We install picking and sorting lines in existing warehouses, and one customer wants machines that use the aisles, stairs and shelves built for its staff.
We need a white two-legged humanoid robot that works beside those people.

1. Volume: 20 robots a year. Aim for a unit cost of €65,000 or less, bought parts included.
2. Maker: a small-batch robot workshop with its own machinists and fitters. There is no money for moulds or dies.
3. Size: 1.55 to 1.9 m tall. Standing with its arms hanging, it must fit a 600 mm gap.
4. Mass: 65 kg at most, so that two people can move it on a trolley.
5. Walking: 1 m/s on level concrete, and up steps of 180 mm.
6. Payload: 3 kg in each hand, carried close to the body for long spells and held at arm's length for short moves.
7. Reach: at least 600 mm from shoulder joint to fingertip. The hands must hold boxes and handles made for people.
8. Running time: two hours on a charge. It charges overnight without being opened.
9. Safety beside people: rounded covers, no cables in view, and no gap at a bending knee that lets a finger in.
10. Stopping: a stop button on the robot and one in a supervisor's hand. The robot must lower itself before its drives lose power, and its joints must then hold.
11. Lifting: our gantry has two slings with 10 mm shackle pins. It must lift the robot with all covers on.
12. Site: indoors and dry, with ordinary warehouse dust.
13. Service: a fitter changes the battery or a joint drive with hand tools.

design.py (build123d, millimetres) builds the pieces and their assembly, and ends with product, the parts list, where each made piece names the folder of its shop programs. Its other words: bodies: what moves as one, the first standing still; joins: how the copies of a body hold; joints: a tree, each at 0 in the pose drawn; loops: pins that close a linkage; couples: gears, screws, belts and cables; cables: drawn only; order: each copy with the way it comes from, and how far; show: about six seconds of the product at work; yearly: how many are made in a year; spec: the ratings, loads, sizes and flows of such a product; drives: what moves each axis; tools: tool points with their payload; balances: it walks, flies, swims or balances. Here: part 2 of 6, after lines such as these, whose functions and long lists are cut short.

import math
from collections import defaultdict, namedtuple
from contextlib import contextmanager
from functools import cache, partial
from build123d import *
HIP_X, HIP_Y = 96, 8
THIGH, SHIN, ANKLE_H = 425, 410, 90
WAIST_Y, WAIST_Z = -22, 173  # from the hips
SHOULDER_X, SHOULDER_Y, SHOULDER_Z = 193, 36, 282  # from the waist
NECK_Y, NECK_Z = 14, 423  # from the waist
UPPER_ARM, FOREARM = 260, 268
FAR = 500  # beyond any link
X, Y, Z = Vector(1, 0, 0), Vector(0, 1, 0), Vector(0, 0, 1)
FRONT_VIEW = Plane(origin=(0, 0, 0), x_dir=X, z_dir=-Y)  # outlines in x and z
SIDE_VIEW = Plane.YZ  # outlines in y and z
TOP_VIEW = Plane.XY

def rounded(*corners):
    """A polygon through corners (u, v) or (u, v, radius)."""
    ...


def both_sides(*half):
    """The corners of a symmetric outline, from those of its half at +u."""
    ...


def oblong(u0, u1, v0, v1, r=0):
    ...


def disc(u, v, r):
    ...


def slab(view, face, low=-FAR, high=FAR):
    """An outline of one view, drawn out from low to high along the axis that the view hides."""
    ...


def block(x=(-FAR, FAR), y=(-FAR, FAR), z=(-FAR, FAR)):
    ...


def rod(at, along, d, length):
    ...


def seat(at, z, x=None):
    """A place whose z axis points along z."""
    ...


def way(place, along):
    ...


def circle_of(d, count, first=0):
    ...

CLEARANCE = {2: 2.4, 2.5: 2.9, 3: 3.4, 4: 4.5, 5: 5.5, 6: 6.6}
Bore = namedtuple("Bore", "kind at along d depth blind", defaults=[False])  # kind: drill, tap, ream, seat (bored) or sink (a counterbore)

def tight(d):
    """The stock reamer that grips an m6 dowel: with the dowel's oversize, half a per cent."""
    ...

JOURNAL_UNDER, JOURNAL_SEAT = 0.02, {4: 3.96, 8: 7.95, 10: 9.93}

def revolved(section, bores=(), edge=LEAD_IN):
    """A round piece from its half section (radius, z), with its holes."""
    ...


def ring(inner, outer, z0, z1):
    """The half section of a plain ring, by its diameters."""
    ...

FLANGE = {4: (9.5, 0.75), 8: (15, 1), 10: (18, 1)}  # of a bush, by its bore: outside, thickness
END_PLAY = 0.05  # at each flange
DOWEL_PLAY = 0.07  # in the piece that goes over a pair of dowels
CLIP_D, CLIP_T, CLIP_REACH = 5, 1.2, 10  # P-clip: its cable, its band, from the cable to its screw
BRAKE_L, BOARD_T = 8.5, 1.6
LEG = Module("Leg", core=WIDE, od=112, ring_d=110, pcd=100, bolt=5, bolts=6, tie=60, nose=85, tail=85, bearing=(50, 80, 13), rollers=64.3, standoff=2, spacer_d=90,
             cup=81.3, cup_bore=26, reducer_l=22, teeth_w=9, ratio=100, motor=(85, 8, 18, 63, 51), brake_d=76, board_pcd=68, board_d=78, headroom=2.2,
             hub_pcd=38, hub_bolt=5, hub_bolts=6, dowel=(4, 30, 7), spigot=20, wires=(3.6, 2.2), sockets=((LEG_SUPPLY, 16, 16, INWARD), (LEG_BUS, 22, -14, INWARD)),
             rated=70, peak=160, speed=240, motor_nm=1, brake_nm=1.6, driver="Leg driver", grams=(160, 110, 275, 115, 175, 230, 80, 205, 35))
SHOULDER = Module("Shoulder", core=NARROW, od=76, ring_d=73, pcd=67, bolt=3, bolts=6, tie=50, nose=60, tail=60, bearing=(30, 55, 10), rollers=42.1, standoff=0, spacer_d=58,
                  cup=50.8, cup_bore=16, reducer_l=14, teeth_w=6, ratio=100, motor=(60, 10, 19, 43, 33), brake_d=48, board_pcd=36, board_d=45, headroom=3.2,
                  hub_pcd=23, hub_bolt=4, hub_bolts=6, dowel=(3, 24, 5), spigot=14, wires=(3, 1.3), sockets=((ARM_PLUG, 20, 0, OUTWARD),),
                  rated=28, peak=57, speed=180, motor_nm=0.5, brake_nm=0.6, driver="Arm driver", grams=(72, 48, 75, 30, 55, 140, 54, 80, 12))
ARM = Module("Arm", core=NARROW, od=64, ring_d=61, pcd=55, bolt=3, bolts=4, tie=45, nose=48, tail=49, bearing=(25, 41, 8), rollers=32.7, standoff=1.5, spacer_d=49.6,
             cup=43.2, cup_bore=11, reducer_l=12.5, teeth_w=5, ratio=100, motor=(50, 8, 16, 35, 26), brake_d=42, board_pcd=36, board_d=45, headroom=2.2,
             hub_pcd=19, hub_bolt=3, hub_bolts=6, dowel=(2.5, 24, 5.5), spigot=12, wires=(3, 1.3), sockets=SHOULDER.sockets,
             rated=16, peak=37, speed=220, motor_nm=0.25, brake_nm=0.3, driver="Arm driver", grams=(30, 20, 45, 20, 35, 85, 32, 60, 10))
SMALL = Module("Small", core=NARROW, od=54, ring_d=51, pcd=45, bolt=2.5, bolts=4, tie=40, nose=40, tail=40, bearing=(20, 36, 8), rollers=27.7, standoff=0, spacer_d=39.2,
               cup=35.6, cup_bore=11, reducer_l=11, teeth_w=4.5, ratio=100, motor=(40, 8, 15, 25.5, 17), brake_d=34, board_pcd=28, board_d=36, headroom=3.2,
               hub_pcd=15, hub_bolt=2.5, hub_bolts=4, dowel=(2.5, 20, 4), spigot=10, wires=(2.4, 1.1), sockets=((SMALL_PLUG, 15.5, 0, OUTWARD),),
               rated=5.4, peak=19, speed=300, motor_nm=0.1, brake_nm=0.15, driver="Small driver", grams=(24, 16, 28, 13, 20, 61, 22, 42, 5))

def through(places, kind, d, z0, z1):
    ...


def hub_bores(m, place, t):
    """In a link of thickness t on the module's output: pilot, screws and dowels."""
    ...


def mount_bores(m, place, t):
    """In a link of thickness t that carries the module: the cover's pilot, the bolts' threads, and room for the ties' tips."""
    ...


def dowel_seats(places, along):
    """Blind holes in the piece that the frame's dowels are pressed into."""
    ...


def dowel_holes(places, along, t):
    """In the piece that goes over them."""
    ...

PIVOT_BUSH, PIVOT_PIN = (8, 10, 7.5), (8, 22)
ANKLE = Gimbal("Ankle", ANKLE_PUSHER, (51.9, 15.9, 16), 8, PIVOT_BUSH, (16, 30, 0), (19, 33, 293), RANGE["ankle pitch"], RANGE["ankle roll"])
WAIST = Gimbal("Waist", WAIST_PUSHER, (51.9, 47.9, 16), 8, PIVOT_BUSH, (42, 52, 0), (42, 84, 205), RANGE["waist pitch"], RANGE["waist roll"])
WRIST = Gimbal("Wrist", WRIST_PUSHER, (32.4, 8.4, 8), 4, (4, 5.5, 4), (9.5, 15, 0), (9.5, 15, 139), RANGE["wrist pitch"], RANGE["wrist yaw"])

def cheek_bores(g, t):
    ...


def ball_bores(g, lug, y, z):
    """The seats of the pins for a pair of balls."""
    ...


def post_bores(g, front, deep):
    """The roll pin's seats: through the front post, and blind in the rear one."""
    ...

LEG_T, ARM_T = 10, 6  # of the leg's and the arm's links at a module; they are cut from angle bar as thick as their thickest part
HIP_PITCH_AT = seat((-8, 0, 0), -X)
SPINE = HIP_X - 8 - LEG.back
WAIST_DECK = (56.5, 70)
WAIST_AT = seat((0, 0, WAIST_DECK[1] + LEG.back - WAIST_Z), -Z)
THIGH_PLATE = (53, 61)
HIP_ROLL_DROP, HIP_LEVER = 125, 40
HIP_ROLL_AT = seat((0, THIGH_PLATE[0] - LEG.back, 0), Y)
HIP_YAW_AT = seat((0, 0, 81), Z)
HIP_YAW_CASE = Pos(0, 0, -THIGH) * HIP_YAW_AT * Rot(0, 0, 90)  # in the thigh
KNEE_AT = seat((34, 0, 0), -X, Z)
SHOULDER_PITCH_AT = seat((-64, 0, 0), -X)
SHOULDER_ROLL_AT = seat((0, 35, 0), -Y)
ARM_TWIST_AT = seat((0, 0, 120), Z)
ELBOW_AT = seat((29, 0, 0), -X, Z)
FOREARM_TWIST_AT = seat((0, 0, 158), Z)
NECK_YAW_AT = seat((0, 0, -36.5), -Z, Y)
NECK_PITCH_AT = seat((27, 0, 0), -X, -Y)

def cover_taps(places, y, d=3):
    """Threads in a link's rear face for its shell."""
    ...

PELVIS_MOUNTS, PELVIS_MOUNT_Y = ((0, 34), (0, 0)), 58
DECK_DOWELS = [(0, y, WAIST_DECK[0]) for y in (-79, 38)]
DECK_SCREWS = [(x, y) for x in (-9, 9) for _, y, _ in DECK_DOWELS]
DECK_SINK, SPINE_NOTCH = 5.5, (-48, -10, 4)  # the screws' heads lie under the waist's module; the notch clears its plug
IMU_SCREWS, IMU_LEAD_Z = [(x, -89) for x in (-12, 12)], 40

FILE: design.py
def pelvis_spine():
    """Both hip pitch modules bolt to it back to back. Solids, windows and holes, as for all the milled pieces."""
    top, (y0, y1, deep) = WAIST_DECK[0], SPINE_NOTCH
    notch = [(y1 + deep, top), (y1, top - deep, 9), (y0, top - deep, 9), (y0 - deep, top)]
    outline = rounded((PELVIS_MOUNT_Y, top), *notch, (-86, top), (-86, 32, 6), (-56, 8, 20), (-56, -56, 54), (PELVIS_MOUNT_Y, -56, 54))
    bore, *holes = mount_bores(LEG, Pos(HIP_X, 0, 0) * HIP_PITCH_AT, 2 * SPINE)
    faces = [(hole, Vector(s * SPINE, hole.at.Y, hole.at.Z), X * -s) for hole in holes for s in (1, -1)]
    bores = [bore] + [Bore("tap", at, along, hole.d, 11, True) if hole.kind == "tap" else Bore("sink", at, along, 4, 1.2) for hole, at, along in faces]
    bores += [Bore("tap", Vector(x, y, WAIST_DECK[0]), -Z, 5, 10, True) for x, y in DECK_SCREWS] + dowel_seats(DECK_DOWELS, -Z) + cover_taps(PELVIS_MOUNTS, PELVIS_MOUNT_Y)
    bores += [Bore("drill", Vector(0, WAIST_Y, top - deep), -Z, 16, 24), Bore("drill", Vector(0, -86, IMU_LEAD_Z), Y, 6.5, 62)]
    return [slab(SIDE_VIEW, outline, -SPINE, SPINE)], [], bores


def pelvis_deck():
    outline = rounded(*both_sides((18, 46, 4), (55, 4, 30), (55, -50, 30), (20, -95, 5)))
    bores = mount_bores(LEG, Pos(0, WAIST_Y, WAIST_Z) * WAIST_AT, WAIST_DECK[1] - WAIST_DECK[0])
    bores += [Bore("drill", Vector(x, y, WAIST_DECK[1]), -Z, CLEARANCE[5], WAIST_DECK[1] - WAIST_DECK[0]) for x, y in DECK_SCREWS]
    bores += [Bore("sink", Vector(x, y, WAIST_DECK[1]), -Z, 9.5, DECK_SINK) for x, y in DECK_SCREWS]
    bores += [Bore("tap", Vector(x, y, WAIST_DECK[1]), -Z, 3, 7, True) for x, y in IMU_SCREWS] + dowel_holes(DECK_DOWELS, Z, WAIST_DECK[1] - WAIST_DECK[0])
    return [slab(TOP_VIEW, outline, *WAIST_DECK)], [], bores


YOKE_T, LEVER_T, LEVER_R, ROD_T = 16, 15.5, 10, 8
LEVER_ROOT = 3  # the fillet round the yoke's lever, which every step bends
CRANK_T, ROD_BUSH, ROD_PIN = 21, (10, 12, 9), (10, 24)
LEVER_Y = HIP_ROLL_AT.position.Y - CRANK_T  # the faces that the rod's two pins stand out of
ROD_Y = LEVER_Y - END_PLAY - FLANGE[ROD_BUSH[0]][1]  # the rod's rear face
ROD_PIN_Y = ROD_Y - ROD_T - 0.2  # the pins' ends


def hip_yoke():
    """On the pitch module's output: the roll pivots at its ends, and the lever that the roll rod pulls on."""
    end, lever = THIGH_PLATE[0] - FLANGE[PIVOT_BUSH[0]][1] - END_PLAY, (LEVER_Y, LEVER_Y + LEVER_T)
    outline = rounded(*both_sides((20, 27, 14), (34, 10, 8), (end, 10), (end, -10), (34, -10, 8), (20, -27, 14)))
    deep = PIVOT_PIN[1] - THIGH_PLATE[1] + end
    bores = hub_bores(LEG, HIP_PITCH_AT, YOKE_T) + [Bore("ream", Vector(0, s * end, 0), Y * -s, JOURNAL_SEAT[PIVOT_PIN[0]], deep, True) for s in (1, -1)]
    bores.append(Bore("ream", Vector(HIP_LEVER, LEVER_Y, 0), Y, JOURNAL_SEAT[ROD_PIN[0]], LEVER_T))
    return [slab(SIDE_VIEW, outline, -YOKE_T / 2, YOKE_T / 2), slab(SIDE_VIEW, oblong(*lever, -9, 9, 1), YOKE_T / 2, HIP_LEVER + LEVER_R)], [], bores


def hip_crank():
    face, end = HIP_ROLL_AT.position.Y, HIP_LEVER + LEVER_R + 1
    outline = rounded((-27, -27, 27), (12, -27, 27), (end, -LEVER_R, 5), (end, LEVER_R, 5), (12, 27, 27), (-27, 27, 27))
    bores = hub_bores(LEG, HIP_ROLL_AT, LEG_T) + [Bore("ream", Vector(HIP_LEVER, LEVER_Y, 0), Y, JOURNAL_SEAT[ROD_PIN[0]], CRANK_T)]
    return [slab(FRONT_VIEW, outline, face - LEG_T, face), slab(FRONT_VIEW, disc(HIP_LEVER, 0, LEVER_R), LEVER_Y, face - LEG_T)], [], bores


def hip_rod():
    outline = oblong(-10, 10, -HIP_ROLL_DROP - 10, 10, 10)
    window = slab(FRONT_VIEW, oblong(-6, 6, 16 - HIP_ROLL_DROP, -16, 6))
    return [slab(FRONT_VIEW, outline, -ROD_T, 0)], [window], [Bore("ream", Vector(0, 0, z), -Y, ROD_BUSH[1], ROD_T) for z in (0, -HIP_ROLL_DROP)]


BRIDGE = (HIP_YAW_CASE.position.Z + LEG.back, HIP_YAW_CASE.position.Z + LEG.back + 12)
PLATE_HALF, BRIDGE_DOWEL = 22, (5, 16)
BRIDGE_SCREWS, BRIDGE_DOWELS = ([(s * x, sum(BRIDGE) / 2) for s in (1, -1)] for x in (7.5, 16.5))
WEB_Z, WEB_T = (-247, -184), 10
WEB_SCREWS = [(0, z) for z in (-191, -203, -225, -237)]
TIE_X, TIE_Z, TIE_T = 14, (-68, -31), 12
TIE_SCREWS, TIE_DOWEL_Z = (TIE_Z[0] + 6, TIE_Z[1] - 6), sum(TIE_Z) / 2
# The fuse blocks are boards on spacers, where the leg's harness parts: outline, and the screws on it.
THIGH_BLOCK, THIGH_BLOCK_SCREWS, BLOCK_SPACER = (80, 42), [Vector(-35, 15), Vector(35, 15), Vector(0, -16)], 5
THIGH_BRANCH_Z, THIGH_CLIP_Z = -206, -241
THIGH_MOUNTS = ((0, -214), (0, -251))


def thigh_plate(rear):
    """From the roll pivot to the yaw module's bridge; the rear one carries the roll module. The tie's holes are on both sides, for either leg."""
    t, s = THIGH_PLATE[1] - THIGH_PLATE[0], 1 if rear else -1
    belly = [(PLATE_HALF, -52, 20), (54, -95, 40), (54, -155, 40), (PLATE_HALF, -190, 20)] if rear else []
    outline = rounded(*both_sides((11, 12, 10), (11, -23, 10), (PLATE_HALF, -36, 10), *belly, (PLATE_HALF, BRIDGE[0] + 0.3, 2)))  # its neck passes the pitch module
    hole = lambda kind, x, z, d, deep=t: Bore(kind, Vector(x, s * THIGH_PLATE[1], z), Y * -s, d, deep)
    bores = [hole("ream", 0, 0, PIVOT_BUSH[1])] + [hole("ream", *p, BRIDGE_DOWEL[0] + DOWEL_PLAY) for p in BRIDGE_DOWELS + [(x, TIE_DOWEL_Z) for x in (TIE_X, -TIE_X)]]
    bores += [hole("drill", x, z, CLEARANCE[5]) for x in (TIE_X, -TIE_X) for z in TIE_SCREWS] + [hole("drill", *p, CLEARANCE[4]) for p in BRIDGE_SCREWS + WEB_SCREWS]
    bores += [hole("sink", *p, 8, 4) for p in BRIDGE_SCREWS + WEB_SCREWS[2:]]
    if rear:
        bores += mount_bores(LEG, Pos(0, 0, -HIP_ROLL_DROP) * HIP_ROLL_AT, t) + [hole("tap", *p, 3) for p in THIGH_MOUNTS]
    return [slab(FRONT_VIEW, outline, *sorted(s * y for y in THIGH_PLATE))], [], bores


def thigh_tie():
    """Joins the two plates just under the yoke: they can't spread, and take the roll rod's moment together."""
    end = THIGH_PLATE[0]
    bores = [Bore("tap", Vector(0, s * end, z), Y * -s, 5, 14, True) for z in TIE_SCREWS for s in (1, -1)]
    bores += [Bore("ream", Vector(0, s * end, TIE_DOWEL_Z), Y * -s, tight(BRIDGE_DOWEL[0]), BRIDGE_DOWEL[1] / 2, True) for s in (1, -1)]
    return [slab(SIDE_VIEW, oblong(-end, end, *TIE_Z, 1), -TIE_T / 2, TIE_T / 2)], [slab(SIDE_VIEW, oblong(-30, 30, TIE_Z[0] + 11, TIE_Z[1] - 11, 7))], bores


def thigh_web():
    """Stands between the two plates, so that they can't sway fore and aft under a bent knee."""
    end = THIGH_PLATE[0]
    windows = [slab(SIDE_VIEW, oblong(y - 10, y + 10, WEB_Z[0] + 13, WEB_Z[1] - 13, 9)) for y in (-28, 28)]
    bores = [Bore("tap", Vector(x, s * end, z), Y * -s, 4, 9, True) for x, z in WEB_SCREWS for s in (1, -1)] + [Bore("tap", Vector(WEB_T / 2, CLIP_REACH, THIGH_CLIP_Z), -X, 4, WEB_T)]
    bores += [Bore("tap", Vector(WEB_T / 2, p.X, THIGH_BRANCH_Z + p.Y), -X, 3, WEB_T) for p in THIGH_BLOCK_SCREWS]
    return [slab(SIDE_VIEW, oblong(-end, end, *WEB_Z, 1), -WEB_T / 2, WEB_T / 2)], windows, bores


def thigh_bridge():
    end = THIGH_PLATE[0]
    outline = rounded(*both_sides((PLATE_HALF, end), (56, 30, 30), (56, -30, 30), (PLATE_HALF, -end)))
    bores = mount_bores(LEG, HIP_YAW_CASE, BRIDGE[1] - BRIDGE[0])
    bores += [Bore("tap", Vector(x, s * end, z), Y * -s, 4, 7.2, True) for x, z in BRIDGE_SCREWS for s in (1, -1)]
    bores += [Bore("ream", Vector(x, s * end, z), Y * -s, tight(BRIDGE_DOWEL[0]), BRIDGE_DOWEL[1] / 2, True) for x, z in BRIDGE_DOWELS for s in (1, -1)]
    return [slab(TOP_VIEW, outline, *BRIDGE)], [], bores


GUARD_SCREWS = [(x, -44) for x in (-12, 12)]
# On one leg, the weight passes beside both links of the knee and bends them across their thickness.
KNEE_FOOT_T, SHIN_LEG_T, SHIN_FOOT_T, KNEE_HALF = 16, 14, 25, 32
HARNESS_GROOVE, HARNESS_WINDOW = (9, 4), (14, 12)  # the harness lies sunk in both; its plugs pass the window


def knee_link():
    """From the yaw module's output down to the knee module."""
    top, x, half, r = HIP_YAW_AT.position.Z, KNEE_AT.position.X - LEG.back, KNEE_HALF, LEG.od / 2
    under, (width, deep), (wide, high) = top - KNEE_FOOT_T, HARNESS_GROOVE, HARNESS_WINDOW
    foot = rounded((x - LEG_T, -half), (-20, -half, 6), (-20, -50, 5), (20, -50, 5), (27, -14, 20), (27, half, 27), (x - LEG_T, half))
    leg = rounded(*both_sides((half, top), (half, 50, 8), (r, 24, 35), (r, -r, r)))
    bores = hub_bores(LEG, HIP_YAW_AT, KNEE_FOOT_T) + mount_bores(LEG, KNEE_AT, LEG_T) + [Bore("tap", Vector(*p, top), -Z, 3, KNEE_FOOT_T) for p in GUARD_SCREWS]
    windows = [slab(SIDE_VIEW, oblong(-wide / 2, wide / 2, under - high, under, 4), x - LEG_T - 1, x), slab(SIDE_VIEW, oblong(-width / 2, width / 2, 30, under - high / 2, 4), -FAR, x - LEG_T + deep)]
    return [slab(TOP_VIEW, foot, under, top), slab(SIDE_VIEW, leg, x - LEG_T, x)], windows, bores


LUG_T = 16  # round the pin of an ankle's or the waist's rod end
SHIN_FOOT = ANKLE.high.Z - SHIN - LUG_T / 2  # the underside of the shin link
FORK_Y, KNEE_RECESS = (-12, 10), 54  # the recess leaves LEG_T under the hub screws
FORK_SCREWS, FORK_DOWELS = ([(x, sum(FORK_Y) / 2) for x in xs] for xs in ((-22, 0, 22), (-31, 11)))
SHIN_BLOCK, SHIN_BLOCK_SCREWS, SHIN_BRANCH_Z = (76, 50), [Vector(x, y) for x in (-33.5, 33.5) for y in (-20, 20)], 238  # on the fork's front, from the ankle


def shin_link():
    """From the knee's output to the fork, with the tongue for the ankle's actuators."""
    x, lug, half, width = KNEE_AT.position.X, ANKLE.high_lug, KNEE_HALF, HARNESS_GROOVE[0]
    out, tongue = x + SHIN_LEG_T, ANKLE.high.Y + LUG_T / 2
    foot = rounded((out, -20), (-38, -20, 6), (-38, 14, 6), (-lug, 14, 5), (-lug, tongue, 2), (lug, tongue, 2), (lug, 20, 5), (out, 20))
    leg = rounded((-20, SHIN_FOOT), (20, SHIN_FOOT), (20, -95, 15), (half, -72, 30), (half, half, half), (-half, half, half), (-half, -40, 30), (-20, -85, 30))
    bores = hub_bores(LEG, KNEE_AT, LEG_T) + ball_bores(ANKLE, lug, ANKLE.high.Y, ANKLE.high.Z - SHIN)
    bores += [Bore("drill", Vector(*p, SHIN_FOOT), Z, CLEARANCE[6], SHIN_FOOT_T) for p in FORK_SCREWS] + dowel_holes([(*p, SHIN_FOOT) for p in FORK_DOWELS], Z, SHIN_FOOT_T)
    groove = slab(SIDE_VIEW, (disc(0, 0, KNEE_RECESS / 2) + oblong(-width / 2, width / 2, -FAR, 0)).face(), x + LEG_T, FAR)
    return [slab(TOP_VIEW, foot, SHIN_FOOT, SHIN_FOOT + SHIN_FOOT_T), slab(SIDE_VIEW, leg, x, out)], [groove], bores


SHIN_MOUNTS = ((0, -275), (0, -335))
ANKLE_CHEEK = 8


def shin_fork():
    """Drawn about the ankle."""
    top, inner, outer = SHIN + SHIN_FOOT, ANKLE.cheek, ANKLE.cheek + ANKLE_CHEEK
    outline = rounded(*both_sides((38, top, 1), (38, 190, 100), (outer, 110, 100), (outer, -11, 1), (inner, -11, 1), (inner, 67, 12)))
    windows = [oblong(-30, 30, 212, top - 18, 12), rounded(*both_sides((29.5, 202, 10), (28, 143, 10))), oblong(-inner, inner, 83, 127, 10)]
    bores = cheek_bores(ANKLE, ANKLE_CHEEK) + [Bore("tap", Vector(*p, top), -Z, 6, 12, True) for p in FORK_SCREWS] + cover_taps([(x, z + SHIN) for x, z in SHIN_MOUNTS], FORK_Y[1])
    bores += dowel_seats([(*p, top) for p in FORK_DOWELS], -Z) + [Bore("tap", Vector(p.X, FORK_Y[0], SHIN_BRANCH_Z + p.Y), Y, 3, 7, True) for p in SHIN_BLOCK_SCREWS]
    return [slab(FRONT_VIEW, outline, *FORK_Y)], [slab(FRONT_VIEW, w) for w in windows], bores


SENSOR_Z, SENSOR_D, SENSOR_LEAD_Y = (-58, -38), 62, -27.5  # six-axis force sensor; its lead leaves the top face, in front of the bracket
SENSOR_SCREWS, SENSOR_DOWELS = circle_of(46, 4, 45), circle_of(38, 2)
FOOT_PLATE_Z = (SENSOR_Z[0] - 8, SENSOR_Z[0])
SOLE_SCREWS = [(0, 36), (-18, -75), (18, -75), (0, -138)]


def foot_bracket():
    g, floor, rear = ANKLE, SENSOR_Z[1], ANKLE.low.Y + LUG_T / 2 - 1
    solids = [slab(TOP_VIEW, oblong(-24, 24, -24, rear + 2, 10), floor, floor + 8), slab(TOP_VIEW, oblong(-g.low_lug, g.low_lug, -18, -g.post, 1), floor + 8, LUG_T / 2),
              slab(TOP_VIEW, oblong(-g.low_lug, g.low_lug, g.post, rear, 1), floor + 8, LUG_T / 2)]
    return solids, [], post_bores(g, 18, 18) + through(SENSOR_SCREWS, "drill", CLEARANCE[5], floor + 8, floor) + dowel_holes([p + Z * floor for p in SENSOR_DOWELS], Z, 8)


def foot_plate():
    outline = rounded(*both_sides((18, 43, 10), (30, 15, 15), (30, -95, 30), (20, -146, 10)))
    bores = through(SENSOR_SCREWS, "drill", CLEARANCE[5], *FOOT_PLATE_Z) + through([Vector(*p) for p in SOLE_SCREWS], "tap", 4, *FOOT_PLATE_Z)
    bores += dowel_holes([p + Z * FOOT_PLATE_Z[1] for p in SENSOR_DOWELS], -Z, FOOT_PLATE_Z[1] - FOOT_PLATE_Z[0])
    return [slab(TOP_VIEW, outline, *FOOT_PLATE_Z)], [slab(TOP_VIEW, oblong(-13, 13, -126, -86, 8))], bores


def make_force_sensor():
    taps = through(SENSOR_SCREWS, "tap", 5, SENSOR_Z[0], SENSOR_Z[1]) + [hole for z, along in zip(SENSOR_Z, (Z, -Z)) for hole in dowel_seats([p + Z * z for p in SENSOR_DOWELS], along)]
    r, waist = SENSOR_D / 2, sum(SENSOR_Z) / 2
    return revolved([(5, SENSOR_Z[0]), (r, SENSOR_Z[0]), (r, waist - 1), (r - 1, waist - 1), (r - 1, waist + 1), (r, waist + 1), (r, SENSOR_Z[1]), (5, SENSOR_Z[1])], taps)


def waist_base():
    g, floor = WAIST, WAIST_AT.position.Z
    base = rounded(*both_sides((g.low_lug + 1, 61, 3), (g.low_lug + 1, 30, 10), (26, 10, 10), (26, -22, 14), (12, -38, 4)))
    rear = rounded(*both_sides((g.low_lug, 60, 2), (g.low_lug, 44, 2), (9, 44, 8.5), (9, g.post, 1)))
    solids = [slab(TOP_VIEW, base, floor, floor + LEG_T), slab(TOP_VIEW, oblong(-9, 9, -36, -g.post, 1), floor + LEG_T, 8), slab(TOP_VIEW, rear, floor + LEG_T, 8)]
    return solids, [], post_bores(g, 36, 36) + hub_bores(LEG, WAIST_AT, LEG_T)


SIDE_PLATE = (SHOULDER_X + SHOULDER_PITCH_AT.position.X - SHOULDER.back - 6, SHOULDER_X + SHOULDER_PITCH_AT.position.X - SHOULDER.back)
BEAM_Z, BACK_PLATE_Y = (32, 56), (76, 86)
NECK_DECK = (NECK_Z + NECK_YAW_AT.position.Z - SMALL.back - 8, NECK_Z + NECK_YAW_AT.position.Z - SMALL.back)
BEAM_SCREWS = [(y, z) for y in (-8, 8) for z in (38.5, 49.5)]
BACK_SCREWS = [(sum(BACK_PLATE_Y) / 2, z) for z in (226, 250, 280, 304)]
NECK_SCREWS = [(y, sum(NECK_DECK) / 2) for y in (2, 26)]
BEAM_DOWELS, BACK_DOWELS, NECK_DOWELS = [(0, z) for z in (36.5, 51.5)], [(sum(BACK_PLATE_Y) / 2, z) for z in (238, 292)], [(y, sum(NECK_DECK) / 2) for y in (9.5, 18.5)]
BATTERY_SCREWS, BATTERY_PLAY = [(y, z) for y in (-28, 20) for z in (100, 195)], 2  # it stands on the fork, and is screwed to the left side only
BATTERY = ((BATTERY_PLAY - SIDE_PLATE[0], SIDE_PLATE[0]), (-62, 38), (BEAM_Z[1], 216))
# Its two wings lie outside the side plates, and join it in front of them: their outline from above, their height, and the key's way to the screws behind one.
BATTERY_WING = ((55, -62), (84, -62, 10), (110, -28, 20), (110, 32, 20), (88, 62, 6), (SIDE_PLATE[1] + 3, 62, 3), (SIDE_PLATE[1] + 3, -40, 2), (55, -40))
BATTERY_WING_Z, BATTERY_KEY_WAY = (108, 232), 9
HOIST_EYE, HOIST_R, HOIST_HOLE = (140, 272), 14, 14  # the sides reach out of the back, for a gantry's two slings
TORSO_MOUNTS = [(x, z) for x in (-52, 52) for z in (236, 294)]
COMPUTER_SCREWS = [(x, z) for x in (-40, 40) for z in (226, 304)]
FAN_Z, FAN_SCREWS = 265, [(x, 265 + z) for x in (-20, 20) for z in (-20, 20)]
NECK_MOUNTS, NECK_MOUNT_Y = [(x, sum(NECK_DECK) / 2 - NECK_Z) for x in (-12, 12)], 30


def side_dowels(spots, s):
    return [(s * SIDE_PLATE[0], y, z) for y, z in spots]


def side_seats(spots):
    return [hole for s in (1, -1) for hole in dowel_seats(side_dowels(spots, s), X * -s)]


def waist_fork():
    g, end = WAIST, SIDE_PLATE[0]
    outline = rounded(*both_sides((end, BEAM_Z[1]), (end, BEAM_Z[0]), (48, BEAM_Z[0], 10), (g.cheek + ANKLE_CHEEK, 14, 10), (g.cheek + ANKLE_CHEEK, -9, 1), (g.cheek, -9, 1), (g.cheek, 38, 8)))
    bores = cheek_bores(g, ANKLE_CHEEK) + [Bore("tap", Vector(s * end, y, z), X * -s, 5, 12, True) for y, z in BEAM_SCREWS for s in (1, -1)] + side_seats(BEAM_DOWELS)
    return [slab(FRONT_VIEW, outline, -14, 14)], [], bores


def torso_side():
    """Drawn on the left; the right one is the same plate."""
    (y, z), r, rear = HOIST_EYE, HOIST_R, BACK_PLATE_Y[1]
    eye_arm = [(rear, z - r - 14, 10), (rear + 24, z - r, 20), (y + r, z - r, r), (y + r, z + r, r), (rear + 24, z + r, 20), (rear, z + r + 14, 10)]
    outline = rounded((-15, BEAM_Z[0], 2), (15, BEAM_Z[0], 2), (30, 80, 20), (32, 180, 30), (66, 216, 8), (rear, 216, 3), *eye_arm, (rear, 312, 10), (40, NECK_DECK[1], 6),
                      (-6, NECK_DECK[1], 4), (-8, 250, 30), (-38, 208, 15), (-38, 88, 15))
    windows = [oblong(-20, 12, 108, 186, 10), oblong(-14, 14, 62, 92, 10), oblong(0, 50, 208, 234, 10), disc(y, z, HOIST_HOLE / 2)]
    bores = mount_bores(SHOULDER, Pos(SHOULDER_X, SHOULDER_Y, SHOULDER_Z) * SHOULDER_PITCH_AT, 6)
    bores += [Bore("drill", Vector(SIDE_PLATE[1], y, z), -X, CLEARANCE[d], 6) for d, spots in ((5, BEAM_SCREWS), (4, BACK_SCREWS + NECK_SCREWS + BATTERY_SCREWS)) for y, z in spots]
    bores += dowel_holes(side_dowels(BEAM_DOWELS + BACK_DOWELS + NECK_DOWELS, 1), X, 6)
    return [slab(SIDE_VIEW, outline, *SIDE_PLATE)], [slab(SIDE_VIEW, w) for w in windows], bores


def back_plate():
    end, lug, t = SIDE_PLATE[0], WAIST.high_lug, BACK_PLATE_Y[1] - BACK_PLATE_Y[0]
    outline = rounded(*both_sides((end, 311), (end, 219), (lug, 219, 4), (lug, WAIST.high.Z - LUG_T / 2, 2)))
    boss = oblong(-lug, lug, WAIST.high.Z - LUG_T / 2, WAIST.high.Z + LUG_T / 2, 2)
    bores = ball_bores(WAIST, lug, WAIST.high.Y, WAIST.high.Z) + [Bore("tap", Vector(s * end, y, z), X * -s, 4, 7.5, True) for y, z in BACK_SCREWS for s in (1, -1)] + side_seats(BACK_DOWELS)
    bores += [Bore("tap", Vector(x, BACK_PLATE_Y[1], z), -Y, 3, t) for x, z in TORSO_MOUNTS + FAN_SCREWS] + [Bore("drill", Vector(x, BACK_PLATE_Y[1], z), -Y, CLEARANCE[3], t) for x, z in COMPUTER_SCREWS]
    windows = [disc(0, FAN_Z, 23), *(oblong(x - 10, x + 10, 246, 284, 8) for x in (-41, 41))]
    return [slab(FRONT_VIEW, outline, *BACK_PLATE_Y), slab(FRONT_VIEW, boss, BACK_PLATE_Y[1], BACK_PLATE_Y[0] + LUG_T)], [slab(FRONT_VIEW, w) for w in windows], bores


def neck_deck():
    end, t = SIDE_PLATE[0], NECK_DECK[1] - NECK_DECK[0]
    outline = rounded(*both_sides((20, NECK_Y + NECK_MOUNT_Y, 6), (34, NECK_Y + 18, 10), (end, NECK_Y + 18), (end, NECK_Y - 18), (34, NECK_Y - 18, 10), (20, NECK_Y - 27, 10)))
    bores = mount_bores(SMALL, Pos(0, NECK_Y, NECK_Z) * NECK_YAW_AT, t) + [Bore("tap", Vector(s * end, y, z), X * -s, 4, 7.5, True) for y, z in NECK_SCREWS for s in (1, -1)] + side_seats(NECK_DOWELS)
    return [slab(TOP_VIEW, outline, *NECK_DECK)], [], bores + cover_taps([(x, z + NECK_Z) for x, z in NECK_MOUNTS], NECK_Y + NECK_MOUNT_Y)


def neck_link():
    low, x = NECK_YAW_AT.position.Z, NECK_PITCH_AT.position.X - SMALL.back
    foot = rounded((x - ARM_T, -13), (13, -13, 13), (13, 13, 13), (x - ARM_T, 13))
    leg = rounded((-13, low), (13, low), (13, -27, 3), (27, -16, 16), (27, 27, 24), (-27, 27, 24), (-27, -16, 16), (-13, -27, 3))
    return [slab(TOP_VIEW, foot, low, low + ARM_T), slab(SIDE_VIEW, leg, x - ARM_T, x)], [], hub_bores(SMALL, NECK_YAW_AT, ARM_T) + mount_bores(SMALL, NECK_PITCH_AT, ARM_T)


HEAD_DECK, SLIT_Z = 44, 56
HEAD_MOUNTS, HEAD_MOUNT_Y = ((-14, HEAD_DECK - 3), (14, HEAD_DECK - 3)), 36
CAMERA_SCREWS = [(x, -76) for x in (-16, 16)]


def head_carrier():
    x = NECK_PITCH_AT.position.X
    foot = rounded((x + ARM_T, 11), (22, 11, 4), (22, HEAD_MOUNT_Y, 3), (-22, HEAD_MOUNT_Y, 3), (-22, -84, 5), (22, -84, 5), (22, -26, 4), (x + ARM_T, -26))
    leg = rounded((11, HEAD_DECK), (-26, HEAD_DECK), (-26, 34, 4), (-12, 22, 10), (-12, -12, 11.5), (11, -12, 11.5))
    bores = hub_bores(SMALL, NECK_PITCH_AT, ARM_T) + cover_taps(HEAD_MOUNTS, HEAD_MOUNT_Y) + through([Vector(*p) for p in CAMERA_SCREWS], "drill", CLEARANCE[3], HEAD_DECK, HEAD_DECK - ARM_T)
    return [slab(TOP_VIEW, foot, HEAD_DECK - ARM_T, HEAD_DECK), slab(SIDE_VIEW, leg, x, x + ARM_T)], [slab(TOP_VIEW, oblong(-14, 14, -62, 14, 8), 20, FAR)], bores


SHOULDER_LEG_T, SHOULDER_HALF, HUB_RECESS = 10, 22, 32  # the shoulder link behind the dome; the recess leaves ARM_T under the hub screws
SHOULDER_BACK = SHOULDER_ROLL_AT.position.Y + SHOULDER_LEG_T
HOOD_SCREWS = [(-45, z) for z in (-11, 11)]
SHOULDER_PASS = seat((SHOULDER_PITCH_AT.position.X + 12.5, SHOULDER_BACK, 0), -Y)


def harness_bore(place, t):
    """Where the arm's harness passes a link's wall, in a grommet."""
    return Bore("drill", place.position, way(place, Z), ARM.spigot, t)


def shoulder_link():
    """From the pitch module's output round the back of the dome to the roll module's output."""
    x, y, r = SHOULDER_PITCH_AT.position.X, SHOULDER_ROLL_AT.position.Y, SHOULDER_HALF
    foot = rounded((SHOULDER_BACK, -r), (SHOULDER_BACK, r), (-r, r, r), (-r, -r, r))
    leg = rounded((x, -r), (r, -r, r), (r, r, r), (x, r))
    bores = hub_bores(SHOULDER, SHOULDER_PITCH_AT, ARM_T) + hub_bores(SHOULDER, SHOULDER_ROLL_AT, ARM_T) + [harness_bore(SHOULDER_PASS, SHOULDER_LEG_T)]
    bores += [Bore("tap", Vector(u, SHOULDER_BACK, z), -Y, 3, SHOULDER_LEG_T) for u, z in HOOD_SCREWS]
    return [slab(SIDE_VIEW, foot, x, x + ARM_T), slab(FRONT_VIEW, leg, y, SHOULDER_BACK)], [rod((0, y + ARM_T, 0), Y, HUB_RECESS, SHOULDER_LEG_T)], bores


DOME_MOUNTS = ((-13, -52), (13, -52))
ARM_LINK_Y, ARM_RIB_T, ARM_FOOT_T = SHOULDER_ROLL_AT.position.Y - SHOULDER.back, 12, 9  # arm and elbow link are as thick as a rib between their modules
ARM_PASS = seat((0, ARM_LINK_Y - ARM_RIB_T, -52), Y)


def arm_link():
    """Carries the roll and the twist module."""
    low, y = ARM_TWIST_AT.position.Z + ARM.back - UPPER_ARM, ARM_LINK_Y
    foot = rounded((-24, y - ARM_RIB_T), (24, y - ARM_RIB_T), (24, -24, 3), (32, -14, 12), (32, 32, 32), (-32, 32, 32), (-32, -14, 12), (-24, -24, 3))
    leg = rounded(*both_sides((24, low), (24, -36, 12), (38, -18, 25), (38, 38, 38)))
    rib = slab(FRONT_VIEW, leg & oblong(-32, 32, low - 10, -8, 6), y - ARM_RIB_T, y)
    bores = mount_bores(SHOULDER, SHOULDER_ROLL_AT, ARM_RIB_T) + mount_bores(ARM, Pos(0, 0, -UPPER_ARM) * ARM_TWIST_AT, ARM_FOOT_T) + [harness_bore(ARM_PASS, ARM_RIB_T)]
    bores += [Bore("tap", Vector(x, y, z), -Y, 3, ARM_RIB_T) for x, z in DOME_MOUNTS]
    return [slab(TOP_VIEW, foot, low, low + ARM_FOOT_T), slab(FRONT_VIEW, leg, y - ARM_T, y) + rib], [], bores


ELBOW_LINK_X, ELBOW_RIB_END = ELBOW_AT.position.X - ARM.back, 37  # the forearm's cheek turns under the rib
ELBOW_RIB_T, ELBOW_CHANNEL = 10.5, (-2.5, 4.5, 3.5)  # the harness leaves the module in this channel, under the cheek: its sides and its depth
BICEPS_MOUNTS, BICEPS_MOUNT_Y = ((ELBOW_LINK_X - ARM_T / 2, 102), (ELBOW_LINK_X - ARM_T / 2, 72)), 22


def elbow_link():
    """From the twist module's output to the elbow module; its front is cut back for the bent forearm."""
    top, x, rear, rib_y = ARM_TWIST_AT.position.Z, ELBOW_LINK_X, BICEPS_MOUNT_Y, 18
    foot = rounded((x - ELBOW_RIB_T, -15), (15, -15, 15), (15, rear, 15), (x - ELBOW_RIB_T, rear))
    leg = rounded((rear, top), (-15, top), (-15, 92, 20), (6, 58, 20), (6, 32, 5), (-32, 32, 32), (-32, -32, 32), (32, -32, 32), (32, 14, 25), (rear + 6, 30, 20), (rear + 6, 56, 10), (rear, 64, 10))
    rib = slab(SIDE_VIEW, rounded((rear, top), (-15, top), (-15, 92, 20), (6, 58, 20), (6, ELBOW_RIB_END, 3), (rib_y, ELBOW_RIB_END, 3), (rib_y, 96, 10), (rear, 108, 10)), x - ELBOW_RIB_T, x)
    bores = hub_bores(ARM, ARM_TWIST_AT, ELBOW_RIB_T) + mount_bores(ARM, ELBOW_AT, ELBOW_RIB_T) + cover_taps(BICEPS_MOUNTS, rear)
    channel = slab(SIDE_VIEW, oblong(*ELBOW_CHANNEL[:2], 12, 45, 3.4), -FAR, x - ARM_T + ELBOW_CHANNEL[2])
    return [slab(TOP_VIEW, foot, top - ELBOW_RIB_T, top), slab(SIDE_VIEW, leg, x - ARM_T, x) + rib], [channel], bores


FOREARM_DECK = FOREARM_TWIST_AT.position.Z + SMALL.back - FOREARM
FOREARM_MOUNTS, FOREARM_MOUNT_Y = ((-7, FOREARM_DECK + ARM_T / 2), (7, FOREARM_DECK + ARM_T / 2)), 32
FOREARM_PASS = seat((ELBOW_AT.position.X + ARM_T, 0, -39), -X)

def forearm_link():
    x, low, half = ELBOW_AT.position.X, FOREARM_DECK, 19
    foot = rounded((x + ARM_T, -half), (x + ARM_T, half), (24, half, 4), (15, FOREARM_MOUNT_Y, 4), (-15, FOREARM_MOUNT_Y, 4), (-27, 12, 12), (-27, -27, 22), (18, -27, 14), (26, -half, 4))
    leg = rounded((-half, low), (half, low), (half, half, half), (-half, half, half))
    bores = hub_bores(ARM, ELBOW_AT, ARM_T) + mount_bores(SMALL, Pos(0, 0, -FOREARM) * FOREARM_TWIST_AT, ARM_FOOT_T) + cover_taps(FOREARM_MOUNTS, FOREARM_MOUNT_Y)
    return [slab(TOP_VIEW, foot, low, low + ARM_FOOT_T), slab(SIDE_VIEW, leg, x, x + ARM_T)], [], bores + [harness_bore(FOREARM_PASS, ARM_T)]


WRIST_CHEEK, WRIST_FORK_Y = 4, (-12, 4.5)
WRIST_RIB, WRIST_RELIEF = 7, 3  # the actuators swing into the web's back, each side of the rib that the cuff is screwed to
CUFF_MOUNTS, WRIST_BRANCH = ((0, 52), (0, 41)), Vector(5, -6, 124)


def wrist_fork():
    """Drawn about the wrist."""
    g, top, outer = WRIST, FOREARM_TWIST_AT.position.Z, WRIST.cheek + WRIST_CHEEK
    outline = rounded(*both_sides((outer, top, 1), (outer, -6, 1), (g.cheek, -6, 1), (g.cheek, 35, 6)))
    lug = rounded(*both_sides((10.5, top), (10.5, top - ARM_T, 1), (g.high_lug, top - ARM_T, 4.4), (g.high_lug, g.high.Z - 5, 1)))
    solids = [slab(FRONT_VIEW, outline, *WRIST_FORK_Y), slab(FRONT_VIEW, lug, WRIST_FORK_Y[1], 20)]
    windows = [slab(FRONT_VIEW, oblong(-g.cheek, g.cheek, 63, top - ARM_T, 6), -FAR, 9)]
    windows += [block(sorted((s * WRIST_RIB / 2, s * g.cheek)), (WRIST_FORK_Y[1] - WRIST_RELIEF, FAR), (0, top / 2)) for s in (1, -1)]
    return solids, windows, cheek_bores(g, WRIST_CHEEK) + hub_bores(SMALL, FOREARM_TWIST_AT, ARM_T) + ball_bores(g, g.high_lug, g.high.Y, g.high.Z) + cover_taps(CUFF_MOUNTS, WRIST_FORK_Y[1])


PALM_Z, PALM_SCREWS = -24, [Vector(x, y) for x, y in ((9, -9), (9, 16), (-9, 16))]  # of the left hand
HAND_LEAD_X, HAND_LEAD_HOLE, WRIST_FLOOR_T = 6.5, 5, 5  # the hand's lead passes the block's floor between its posts, out of the disc's reach


def wrist_block():
    g, floor = WRIST, PALM_Z + WRIST_FLOOR_T
    solids = [slab(TOP_VIEW, oblong(-13, 13, -15, 21, 5), PALM_Z, floor), slab(TOP_VIEW, oblong(-g.low_lug, g.low_lug, -12, -g.post, 1), floor, 5),
              slab(TOP_VIEW, oblong(-g.low_lug, g.low_lug, g.post, 19.5, 1), floor, 5)]
    lead = through([X * s * HAND_LEAD_X for s in (1, -1)], "drill", HAND_LEAD_HOLE, floor, PALM_Z)
    return solids, [], post_bores(g, 12, 10.5) + through(PALM_SCREWS + [Vector(-9, -9)], "drill", CLEARANCE[3], floor, PALM_Z) + lead


def make_lead_sleeve():
    return revolved(ring(3.2, HAND_LEAD_HOLE - 0.1, 0, WRIST_FLOOR_T), edge=0.2)


# ================================================================ electrics
POWER_BOARD = (120, 84)
POWER_BOARD_AT = Vector(0, -6, BATTERY[2][1] + 6)
POWER_SCREWS = [Vector(x, y) for x in (-55, 55) for y in (-37, 37)]
POWER_PLUGS = {"battery": (-23, -12), "left leg": (52, -24.5), "right leg": (52, -7.5), "lamp": (-23, -35), "computer": (-46, 28), "right waist": (-32, 28), "right arm": (-19, 28), "stop": (-7, 28),
               "neck": (5, 28), "sensor": (16, 28), "left arm": (27, 28), "left waist": (40, 28)}
FUSE_BLOCK = (24, 10, 8)
# Down the middle of the back: height, hole, and the well that each sits in. Their panel is PANEL_T thick.
CONTROLS = {"Power button": (162, 12.2, 18), "Stop button": (128, 16.2, 34), "Charge socket": (93, 12.2, 22)}
PANEL_T = 2
RECEIVER, RECEIVER_AT = (26, 44, 44), Vector(-91, -26, BATTERY_WING_Z[1])  # of the wireless stop, on the battery's right wing
RECEIVER_FOOT, RECEIVER_SCREWS = 2, [Vector(4 - 4 * s, 26 * s) for s in (1, -1)]


def make_battery():
    """52 cells of size 21700, thirteen in series, with their management board, in a case of 3 litres with posts for the power board."""
    with BuildPart() as pack:
        add(slab(TOP_VIEW, oblong(*BATTERY[0], *BATTERY[1], 10), *BATTERY[2]))
        for outline in (BATTERY_WING, flipped(BATTERY_WING)):
            add(slab(TOP_VIEW, rounded(*outline), *BATTERY_WING_Z) - block((-SIDE_PLATE[1] - 3, SIDE_PLATE[1] + 3), z=(BATTERY[2][1], FAR)))
        add([rod(POWER_BOARD_AT + p, -Z, 7, 6) for p in POWER_SCREWS])
        add([rod(POWER_BOARD_AT + p, -Z, 3, 8) for p in POWER_SCREWS] + [rod(RECEIVER_AT + p, -Z, 3, 8) for p in RECEIVER_SCREWS], mode=Mode.SUBTRACT)
        add([rod((SIDE_PLATE[0], y, z), -X, 4, 8) for y, z in BATTERY_SCREWS], mode=Mode.SUBTRACT)
        add([rod((SIDE_PLATE[1], y, z), X, BATTERY_KEY_WAY, FAR) for y, z in BATTERY_SCREWS if z > BATTERY_WING_Z[0]], mode=Mode.SUBTRACT)
    return pack.part


def make_stop_receiver():
    """Its stub aerial works through the nylon covers."""
    width, length, height = RECEIVER
    with BuildPart() as receiver:
        add([slab(TOP_VIEW, oblong(-width / 2, width / 2, -length / 2 - end, length / 2 + end, 4), 0, top) for end, top in ((0, height), (8, RECEIVER_FOOT))])
        add(rod((4, 4, height), Z, 8, 20))
        with Locations(*RECEIVER_SCREWS):
            Hole(CLEARANCE[3] / 2)
    return receiver.part


def screwed_board(size, screws):
    with BuildPart() as board:
        with BuildSketch():
            Rectangle(*size)
            with Locations(*screws):
                Circle(1.6, mode=Mode.SUBTRACT)
        extrude(amount=BOARD_T)
    return board.part


def make_board_spacer():
    return revolved(ring(3.2, 6, -BLOCK_SPACER, 0), edge=0)


# Where the fuse blocks' power plugs are; on the shin's, the mouths of its lying sockets.
THIGH_PLUGS = {"hip": (-8, 2), "knee": (9, 0), "hip roll": (-26, -2), "fan": (32, -14)}
SHIN_PLUGS = {"knee": (18, 22), "left actuator": (20, -22), "right actuator": (-20, -22), "sensor": (0, -20)}


def make_thigh_fuse_block():
    return screwed_board(THIGH_BLOCK, THIGH_BLOCK_SCREWS)


def make_shin_fuse_block():
    return screwed_board(SHIN_BLOCK, SHIN_BLOCK_SCREWS)


def make_power_board():
    return screwed_board(POWER_BOARD, POWER_SCREWS)


LAMP_BOARD, LAMP_BOARD_AT = (24, 100), seat((0, -76, 180), -Y)  # its parts face forward
LAMP_SCREWS = [Vector(0, y) for y in (-16, 20)]


def make_lamp_board():
    return screwed_board(LAMP_BOARD, LAMP_SCREWS)


def make_computer():
    """Its finned side faces the fan, through the back plate."""
    y = BACK_PLATE_Y[0]
    with BuildPart() as computer:
        add(slab(FRONT_VIEW, oblong(-46, 46, 220, 310, 4), y - 30, y))
        add([block((x - 1.5, x + 1.5), (y - 14, y)) for x in range(-30, 31, 5)] + [rod((x, y, z), -Y, 3, 8) for x, z in COMPUTER_SCREWS], mode=Mode.SUBTRACT)
    return computer.part


TORSO_FAN, THIGH_FAN, FAN_T = 50, 40, 10  # their holes are four fifths of that apart


def fan_holes(size):
    return [Vector(x, y) * 0.4 * size for x in (1, -1) for y in (1, -1)]


def make_fan(size):
    with BuildPart() as fan:
        add(slab(TOP_VIEW, oblong(-size / 2, size / 2, -size / 2, size / 2, 4), 0, FAN_T))
        add(revolved(ring(size - 24, size - 3, 0, FAN_T), edge=0), mode=Mode.SUBTRACT)
        with Locations((0, 0, FAN_T / 2)), PolarLocations(size / 2 - 7, 7):
            Box(12, 1, 8, rotation=(40, 0, 0))
        with Locations(*fan_holes(size)):
            Hole(CLEARANCE[3] / 2)
    return fan.part


def make_fuse_block():
    with BuildPart() as part:
        Box(*FUSE_BLOCK, align=(Align.CENTER, Align.CENTER, Align.MIN))
        fillet(part.edges().filter_by(Axis.X), 1)
    return part.part


EMERGENCY_STOP_D = 16  # threaded body in the hole
EMERGENCY_STOP_COLLAR = 20  # collar diameter
EMERGENCY_STOP_COLLAR_H = 5  # collar height
EMERGENCY_STOP_HEAD = 30  # mushroom head diameter
EMERGENCY_STOP_HEAD_H = 14  # head height
EMERGENCY_STOP_RISE = 27  # head's top above the panel, without a key
EMERGENCY_STOP_TRAVEL = 4  # travel to the latch
EMERGENCY_STOP_KEY_D = 0  # lock barrel in the head, 0 for twist release
EMERGENCY_STOP_PANEL = 2  # panel thickness that it is drawn for
EMERGENCY_STOP_MAX_PANEL = 3.5  # thickest panel
EMERGENCY_STOP_NUT = 20  # fixing ring diameter
EMERGENCY_STOP_NUT_H = 4  # fixing ring height
EMERGENCY_STOP_DEEP = 28  # depth behind the panel's front, without solder tabs
EMERGENCY_STOP_BLOCK_W = 8.8  # width of one contact block
EMERGENCY_STOP_BLOCK_L = 17.8  # length of the contact blocks
EMERGENCY_STOP_BLOCKS = 2  # contact blocks side by side
EMERGENCY_STOP_SCREW = 0  # head of a terminal screw, turned from behind (0: solder tabs)
EMERGENCY_STOP_TERM_W = 2.8  # solder tab's width (0: screw terminals)
EMERGENCY_STOP_TERM_T = 0.5  # solder tab's thickness
EMERGENCY_STOP_TERM_L = 6  # solder tab's length


def make_emergency_stop_body():
    with BuildPart() as body:
        Cylinder(EMERGENCY_STOP_COLLAR / 2, EMERGENCY_STOP_COLLAR_H, align=(Align.CENTER, Align.CENTER, Align.MIN))
        fillet(body.edges().group_by(Axis.Z)[-1], 1.2)
        Cylinder(EMERGENCY_STOP_D / 2, EMERGENCY_STOP_MAX_PANEL + EMERGENCY_STOP_NUT_H + 2, rotation=(180, 0, 0), align=(Align.CENTER, Align.CENTER, Align.MIN))
        with Locations((0, 0, EMERGENCY_STOP_COLLAR_H)):
            Cylinder(0.41 * EMERGENCY_STOP_D + 0.15, 2 * EMERGENCY_STOP_TRAVEL + 2, mode=Mode.SUBTRACT)  # the head's stem slides here
    return body.part


def make_emergency_stop_head():
    with BuildPart() as head:
        with Locations((0, 0, EMERGENCY_STOP_RISE - EMERGENCY_STOP_HEAD_H / 2)):
            Cylinder(EMERGENCY_STOP_HEAD / 2, EMERGENCY_STOP_HEAD_H)
        fillet(head.edges().group_by(Axis.Z)[-1], 0.5 * EMERGENCY_STOP_HEAD_H)
        fillet(head.edges().group_by(Axis.Z)[0], 1.5)
        with Locations((0, 0, EMERGENCY_STOP_COLLAR_H - 0.8)):
            Cylinder(0.41 * EMERGENCY_STOP_D, EMERGENCY_STOP_RISE - EMERGENCY_STOP_COLLAR_H - 2, align=(Align.CENTER, Align.CENTER, Align.MIN))
        if EMERGENCY_STOP_KEY_D:
            with Locations((0, 0, EMERGENCY_STOP_RISE - 1)):
                Cylinder(EMERGENCY_STOP_KEY_D / 2, 5, align=(Align.CENTER, Align.CENTER, Align.MIN))
            with Locations((0, 0, EMERGENCY_STOP_RISE + 4)):
                Box(2, 0.55 * EMERGENCY_STOP_KEY_D, 6, mode=Mode.SUBTRACT)  # keyway
        else:
            with BuildSketch(Plane.XY.offset(EMERGENCY_STOP_RISE)):  # arrows that show the way to turn
                for a in (0, 120, 240):
                    SlotArc(CenterArc((0, 0), 0.19 * EMERGENCY_STOP_HEAD, a, 60), 0.035 * EMERGENCY_STOP_HEAD)
                    with Locations(Location((0.19 * EMERGENCY_STOP_HEAD * math.cos(math.radians(a)), 0.19 * EMERGENCY_STOP_HEAD * math.sin(math.radians(a)), 0), (0, 0, a + 30))):
                        RegularPolygon(0.07 * EMERGENCY_STOP_HEAD, 3)
            extrude(amount=-0.7, mode=Mode.SUBTRACT)
    return head.part


def make_emergency_stop_nut():
    with BuildPart() as nut:
        with Locations((0, 0, -EMERGENCY_STOP_PANEL - EMERGENCY_STOP_NUT_H / 2)):
            Cylinder(EMERGENCY_STOP_NUT / 2, EMERGENCY_STOP_NUT_H)
            with PolarLocations(EMERGENCY_STOP_NUT / 2, 12):
                Cylinder(0.05 * EMERGENCY_STOP_NUT, EMERGENCY_STOP_NUT_H, mode=Mode.SUBTRACT)
            Cylinder(EMERGENCY_STOP_D / 2, EMERGENCY_STOP_NUT_H, mode=Mode.SUBTRACT)
    return nut.part


def make_emergency_stop_contacts():
    top = -EMERGENCY_STOP_MAX_PANEL - EMERGENCY_STOP_NUT_H - 2
    with BuildPart() as contacts:
        with Locations((0, 0, top - 3)):
            Box(EMERGENCY_STOP_COLLAR, EMERGENCY_STOP_COLLAR, 6)  # coupling on the body's end
        fillet(contacts.edges().filter_by(Axis.Z), 2)
        with Locations((0, 0, (top - 6 - EMERGENCY_STOP_DEEP) / 2)):
            with GridLocations(EMERGENCY_STOP_BLOCK_W, 0, EMERGENCY_STOP_BLOCKS, 1):
                Box(EMERGENCY_STOP_BLOCK_W - 0.3, EMERGENCY_STOP_BLOCK_L, EMERGENCY_STOP_DEEP + top - 6)
        if EMERGENCY_STOP_SCREW:
            with GridLocations(EMERGENCY_STOP_BLOCK_W, EMERGENCY_STOP_BLOCK_L, EMERGENCY_STOP_BLOCKS, 2):
                with Locations((0, 0, 8 - EMERGENCY_STOP_DEEP)):
                    Box(4.5, 12, 4.5, mode=Mode.SUBTRACT)  # the wire goes in at the block's end
            with GridLocations(EMERGENCY_STOP_BLOCK_W, EMERGENCY_STOP_BLOCK_L - 10, EMERGENCY_STOP_BLOCKS, 2):
                with Locations((0, 0, -EMERGENCY_STOP_DEEP)):
                    Cylinder(EMERGENCY_STOP_SCREW / 2 + 0.5, 6, mode=Mode.SUBTRACT)
                with Locations((0, 0, 2.2 - EMERGENCY_STOP_DEEP)):
                    Cylinder(EMERGENCY_STOP_SCREW / 2, 2.4)  # terminal screw, sunk
                with Locations((0, 0, 1 - EMERGENCY_STOP_DEEP)):
                    Box(EMERGENCY_STOP_SCREW, 1, 1.6, mode=Mode.SUBTRACT)
        else:
            with Locations((0, 0, -EMERGENCY_STOP_DEEP - EMERGENCY_STOP_TERM_L / 2)):
                with GridLocations(EMERGENCY_STOP_BLOCK_W, EMERGENCY_STOP_BLOCK_L - 1.6 * EMERGENCY_STOP_TERM_W, EMERGENCY_STOP_BLOCKS, 2):
                    Box(EMERGENCY_STOP_TERM_W, EMERGENCY_STOP_TERM_T, EMERGENCY_STOP_TERM_L)
    return contacts.part


PANEL_PUSH_BUTTON_BARREL = 12  # barrel thread, major diameter
PANEL_PUSH_BUTTON_HEAD = 14  # head diameter
PANEL_PUSH_BUTTON_HEAD_H = 1.5  # head height
PANEL_PUSH_BUTTON_BUTTON = 9  # button diameter
PANEL_PUSH_BUTTON_RAISE = 0.3  # how far the button stands above the head
PANEL_PUSH_BUTTON_TRAVEL = 1.5  # button travel
PANEL_PUSH_BUTTON_THREAD_L = 12  # threaded length behind the panel's front
PANEL_PUSH_BUTTON_DEPTH = 18  # depth behind the panel's front, without the tabs
PANEL_PUSH_BUTTON_TABS = [[-2.5, 0], [2.5, 0]]  # tabs' places, x and y
PANEL_PUSH_BUTTON_TAB_L = 5  # tab length
PANEL_PUSH_BUTTON_NUT = 14  # nut across flats
PANEL_PUSH_BUTTON_PANEL = 2  # panel thickness for which the nut is drawn
PANEL_PUSH_BUTTON_RING = []  # diameter of the light ring, on lit sizes


def make_panel_push_button_body():
    with BuildPart() as body:
        with Locations((0, 0, PANEL_PUSH_BUTTON_HEAD_H / 2)):
            Cylinder(PANEL_PUSH_BUTTON_HEAD / 2, PANEL_PUSH_BUTTON_HEAD_H)
        chamfer(body.edges().sort_by(Axis.Z)[-1], 0.8)
        with Locations((0, 0, -PANEL_PUSH_BUTTON_THREAD_L / 2)):
            Cylinder(PANEL_PUSH_BUTTON_BARREL / 2, PANEL_PUSH_BUTTON_THREAD_L)
        with Locations((0, 0, -PANEL_PUSH_BUTTON_DEPTH / 2)):
            Cylinder(PANEL_PUSH_BUTTON_BARREL / 2 - 1, PANEL_PUSH_BUTTON_DEPTH)  # plastic switch block
        with Locations(*[(x, y, -PANEL_PUSH_BUTTON_DEPTH - PANEL_PUSH_BUTTON_TAB_L / 2) for x, y in PANEL_PUSH_BUTTON_TABS]):
            Box(0.5, 2.2 if PANEL_PUSH_BUTTON_BARREL < 14 else 2.8, PANEL_PUSH_BUTTON_TAB_L)
        with Locations(*[Location((x, y, -PANEL_PUSH_BUTTON_DEPTH - PANEL_PUSH_BUTTON_TAB_L + 2), (0, 90, 0)) for x, y in PANEL_PUSH_BUTTON_TABS]):
            Cylinder(0.6, 1, mode=Mode.SUBTRACT)
        for ring in PANEL_PUSH_BUTTON_RING:  # light ring round the button
            with Locations((0, 0, PANEL_PUSH_BUTTON_HEAD_H)):
                Cylinder(ring / 2, 0.5, mode=Mode.SUBTRACT)
        with Locations((0, 0, PANEL_PUSH_BUTTON_HEAD_H - 2.6 - PANEL_PUSH_BUTTON_TRAVEL)):
            Cylinder(PANEL_PUSH_BUTTON_BUTTON / 2 + 0.1, 9, align=(Align.CENTER, Align.CENTER, Align.MIN), mode=Mode.SUBTRACT)
    return body.part


def make_panel_push_button_button():
    with BuildPart() as button:
        with Locations((0, 0, PANEL_PUSH_BUTTON_HEAD_H - 2.5)):
            Cylinder(PANEL_PUSH_BUTTON_BUTTON / 2, 2.5 + PANEL_PUSH_BUTTON_RAISE, align=(Align.CENTER, Align.CENTER, Align.MIN))
        fillet(button.edges().sort_by(Axis.Z)[-1], 0.25)
    return button.part


def make_panel_push_button_nut():
    with BuildPart() as nut:
        with BuildSketch(Plane.XY.offset(-PANEL_PUSH_BUTTON_PANEL)):
            RegularPolygon(PANEL_PUSH_BUTTON_NUT / 2, 6, major_radius=False)
            Circle(PANEL_PUSH_BUTTON_BARREL / 2 + 0.04, mode=Mode.SUBTRACT)
        extrude(amount=-3)
    return nut.part


CIRCULAR_GX_RING = 2  # pins on the circle
CIRCULAR_GX_MID = 0  # pins in the middle, 0 or 1
CIRCULAR_GX_PC = 5.4  # pins' circle
CIRCULAR_GX_PIND = 1  # pin diameter
CIRCULAR_GX_THREAD = 12  # thread, pitch 1 mm
CIRCULAR_GX_FRONT = 9.5  # from the panel's back to the front end
CIRCULAR_GX_FLANGE = 15  # flange diameter
CIRCULAR_GX_FT = 2  # flange thickness
CIRCULAR_GX_REAR = 12  # diameter behind the flange
CIRCULAR_GX_BACK = 6.5  # from the panel's back to the insert's end
CIRCULAR_GX_CUP = 3.5  # length of the solder cups
CIRCULAR_GX_L = 19.5  # length overall
CIRCULAR_GX_INSIDE = 9.6  # bore for the plug
CIRCULAR_GX_NUT = 14  # nut across flats
CIRCULAR_GX_NUTT = 2  # nut thickness
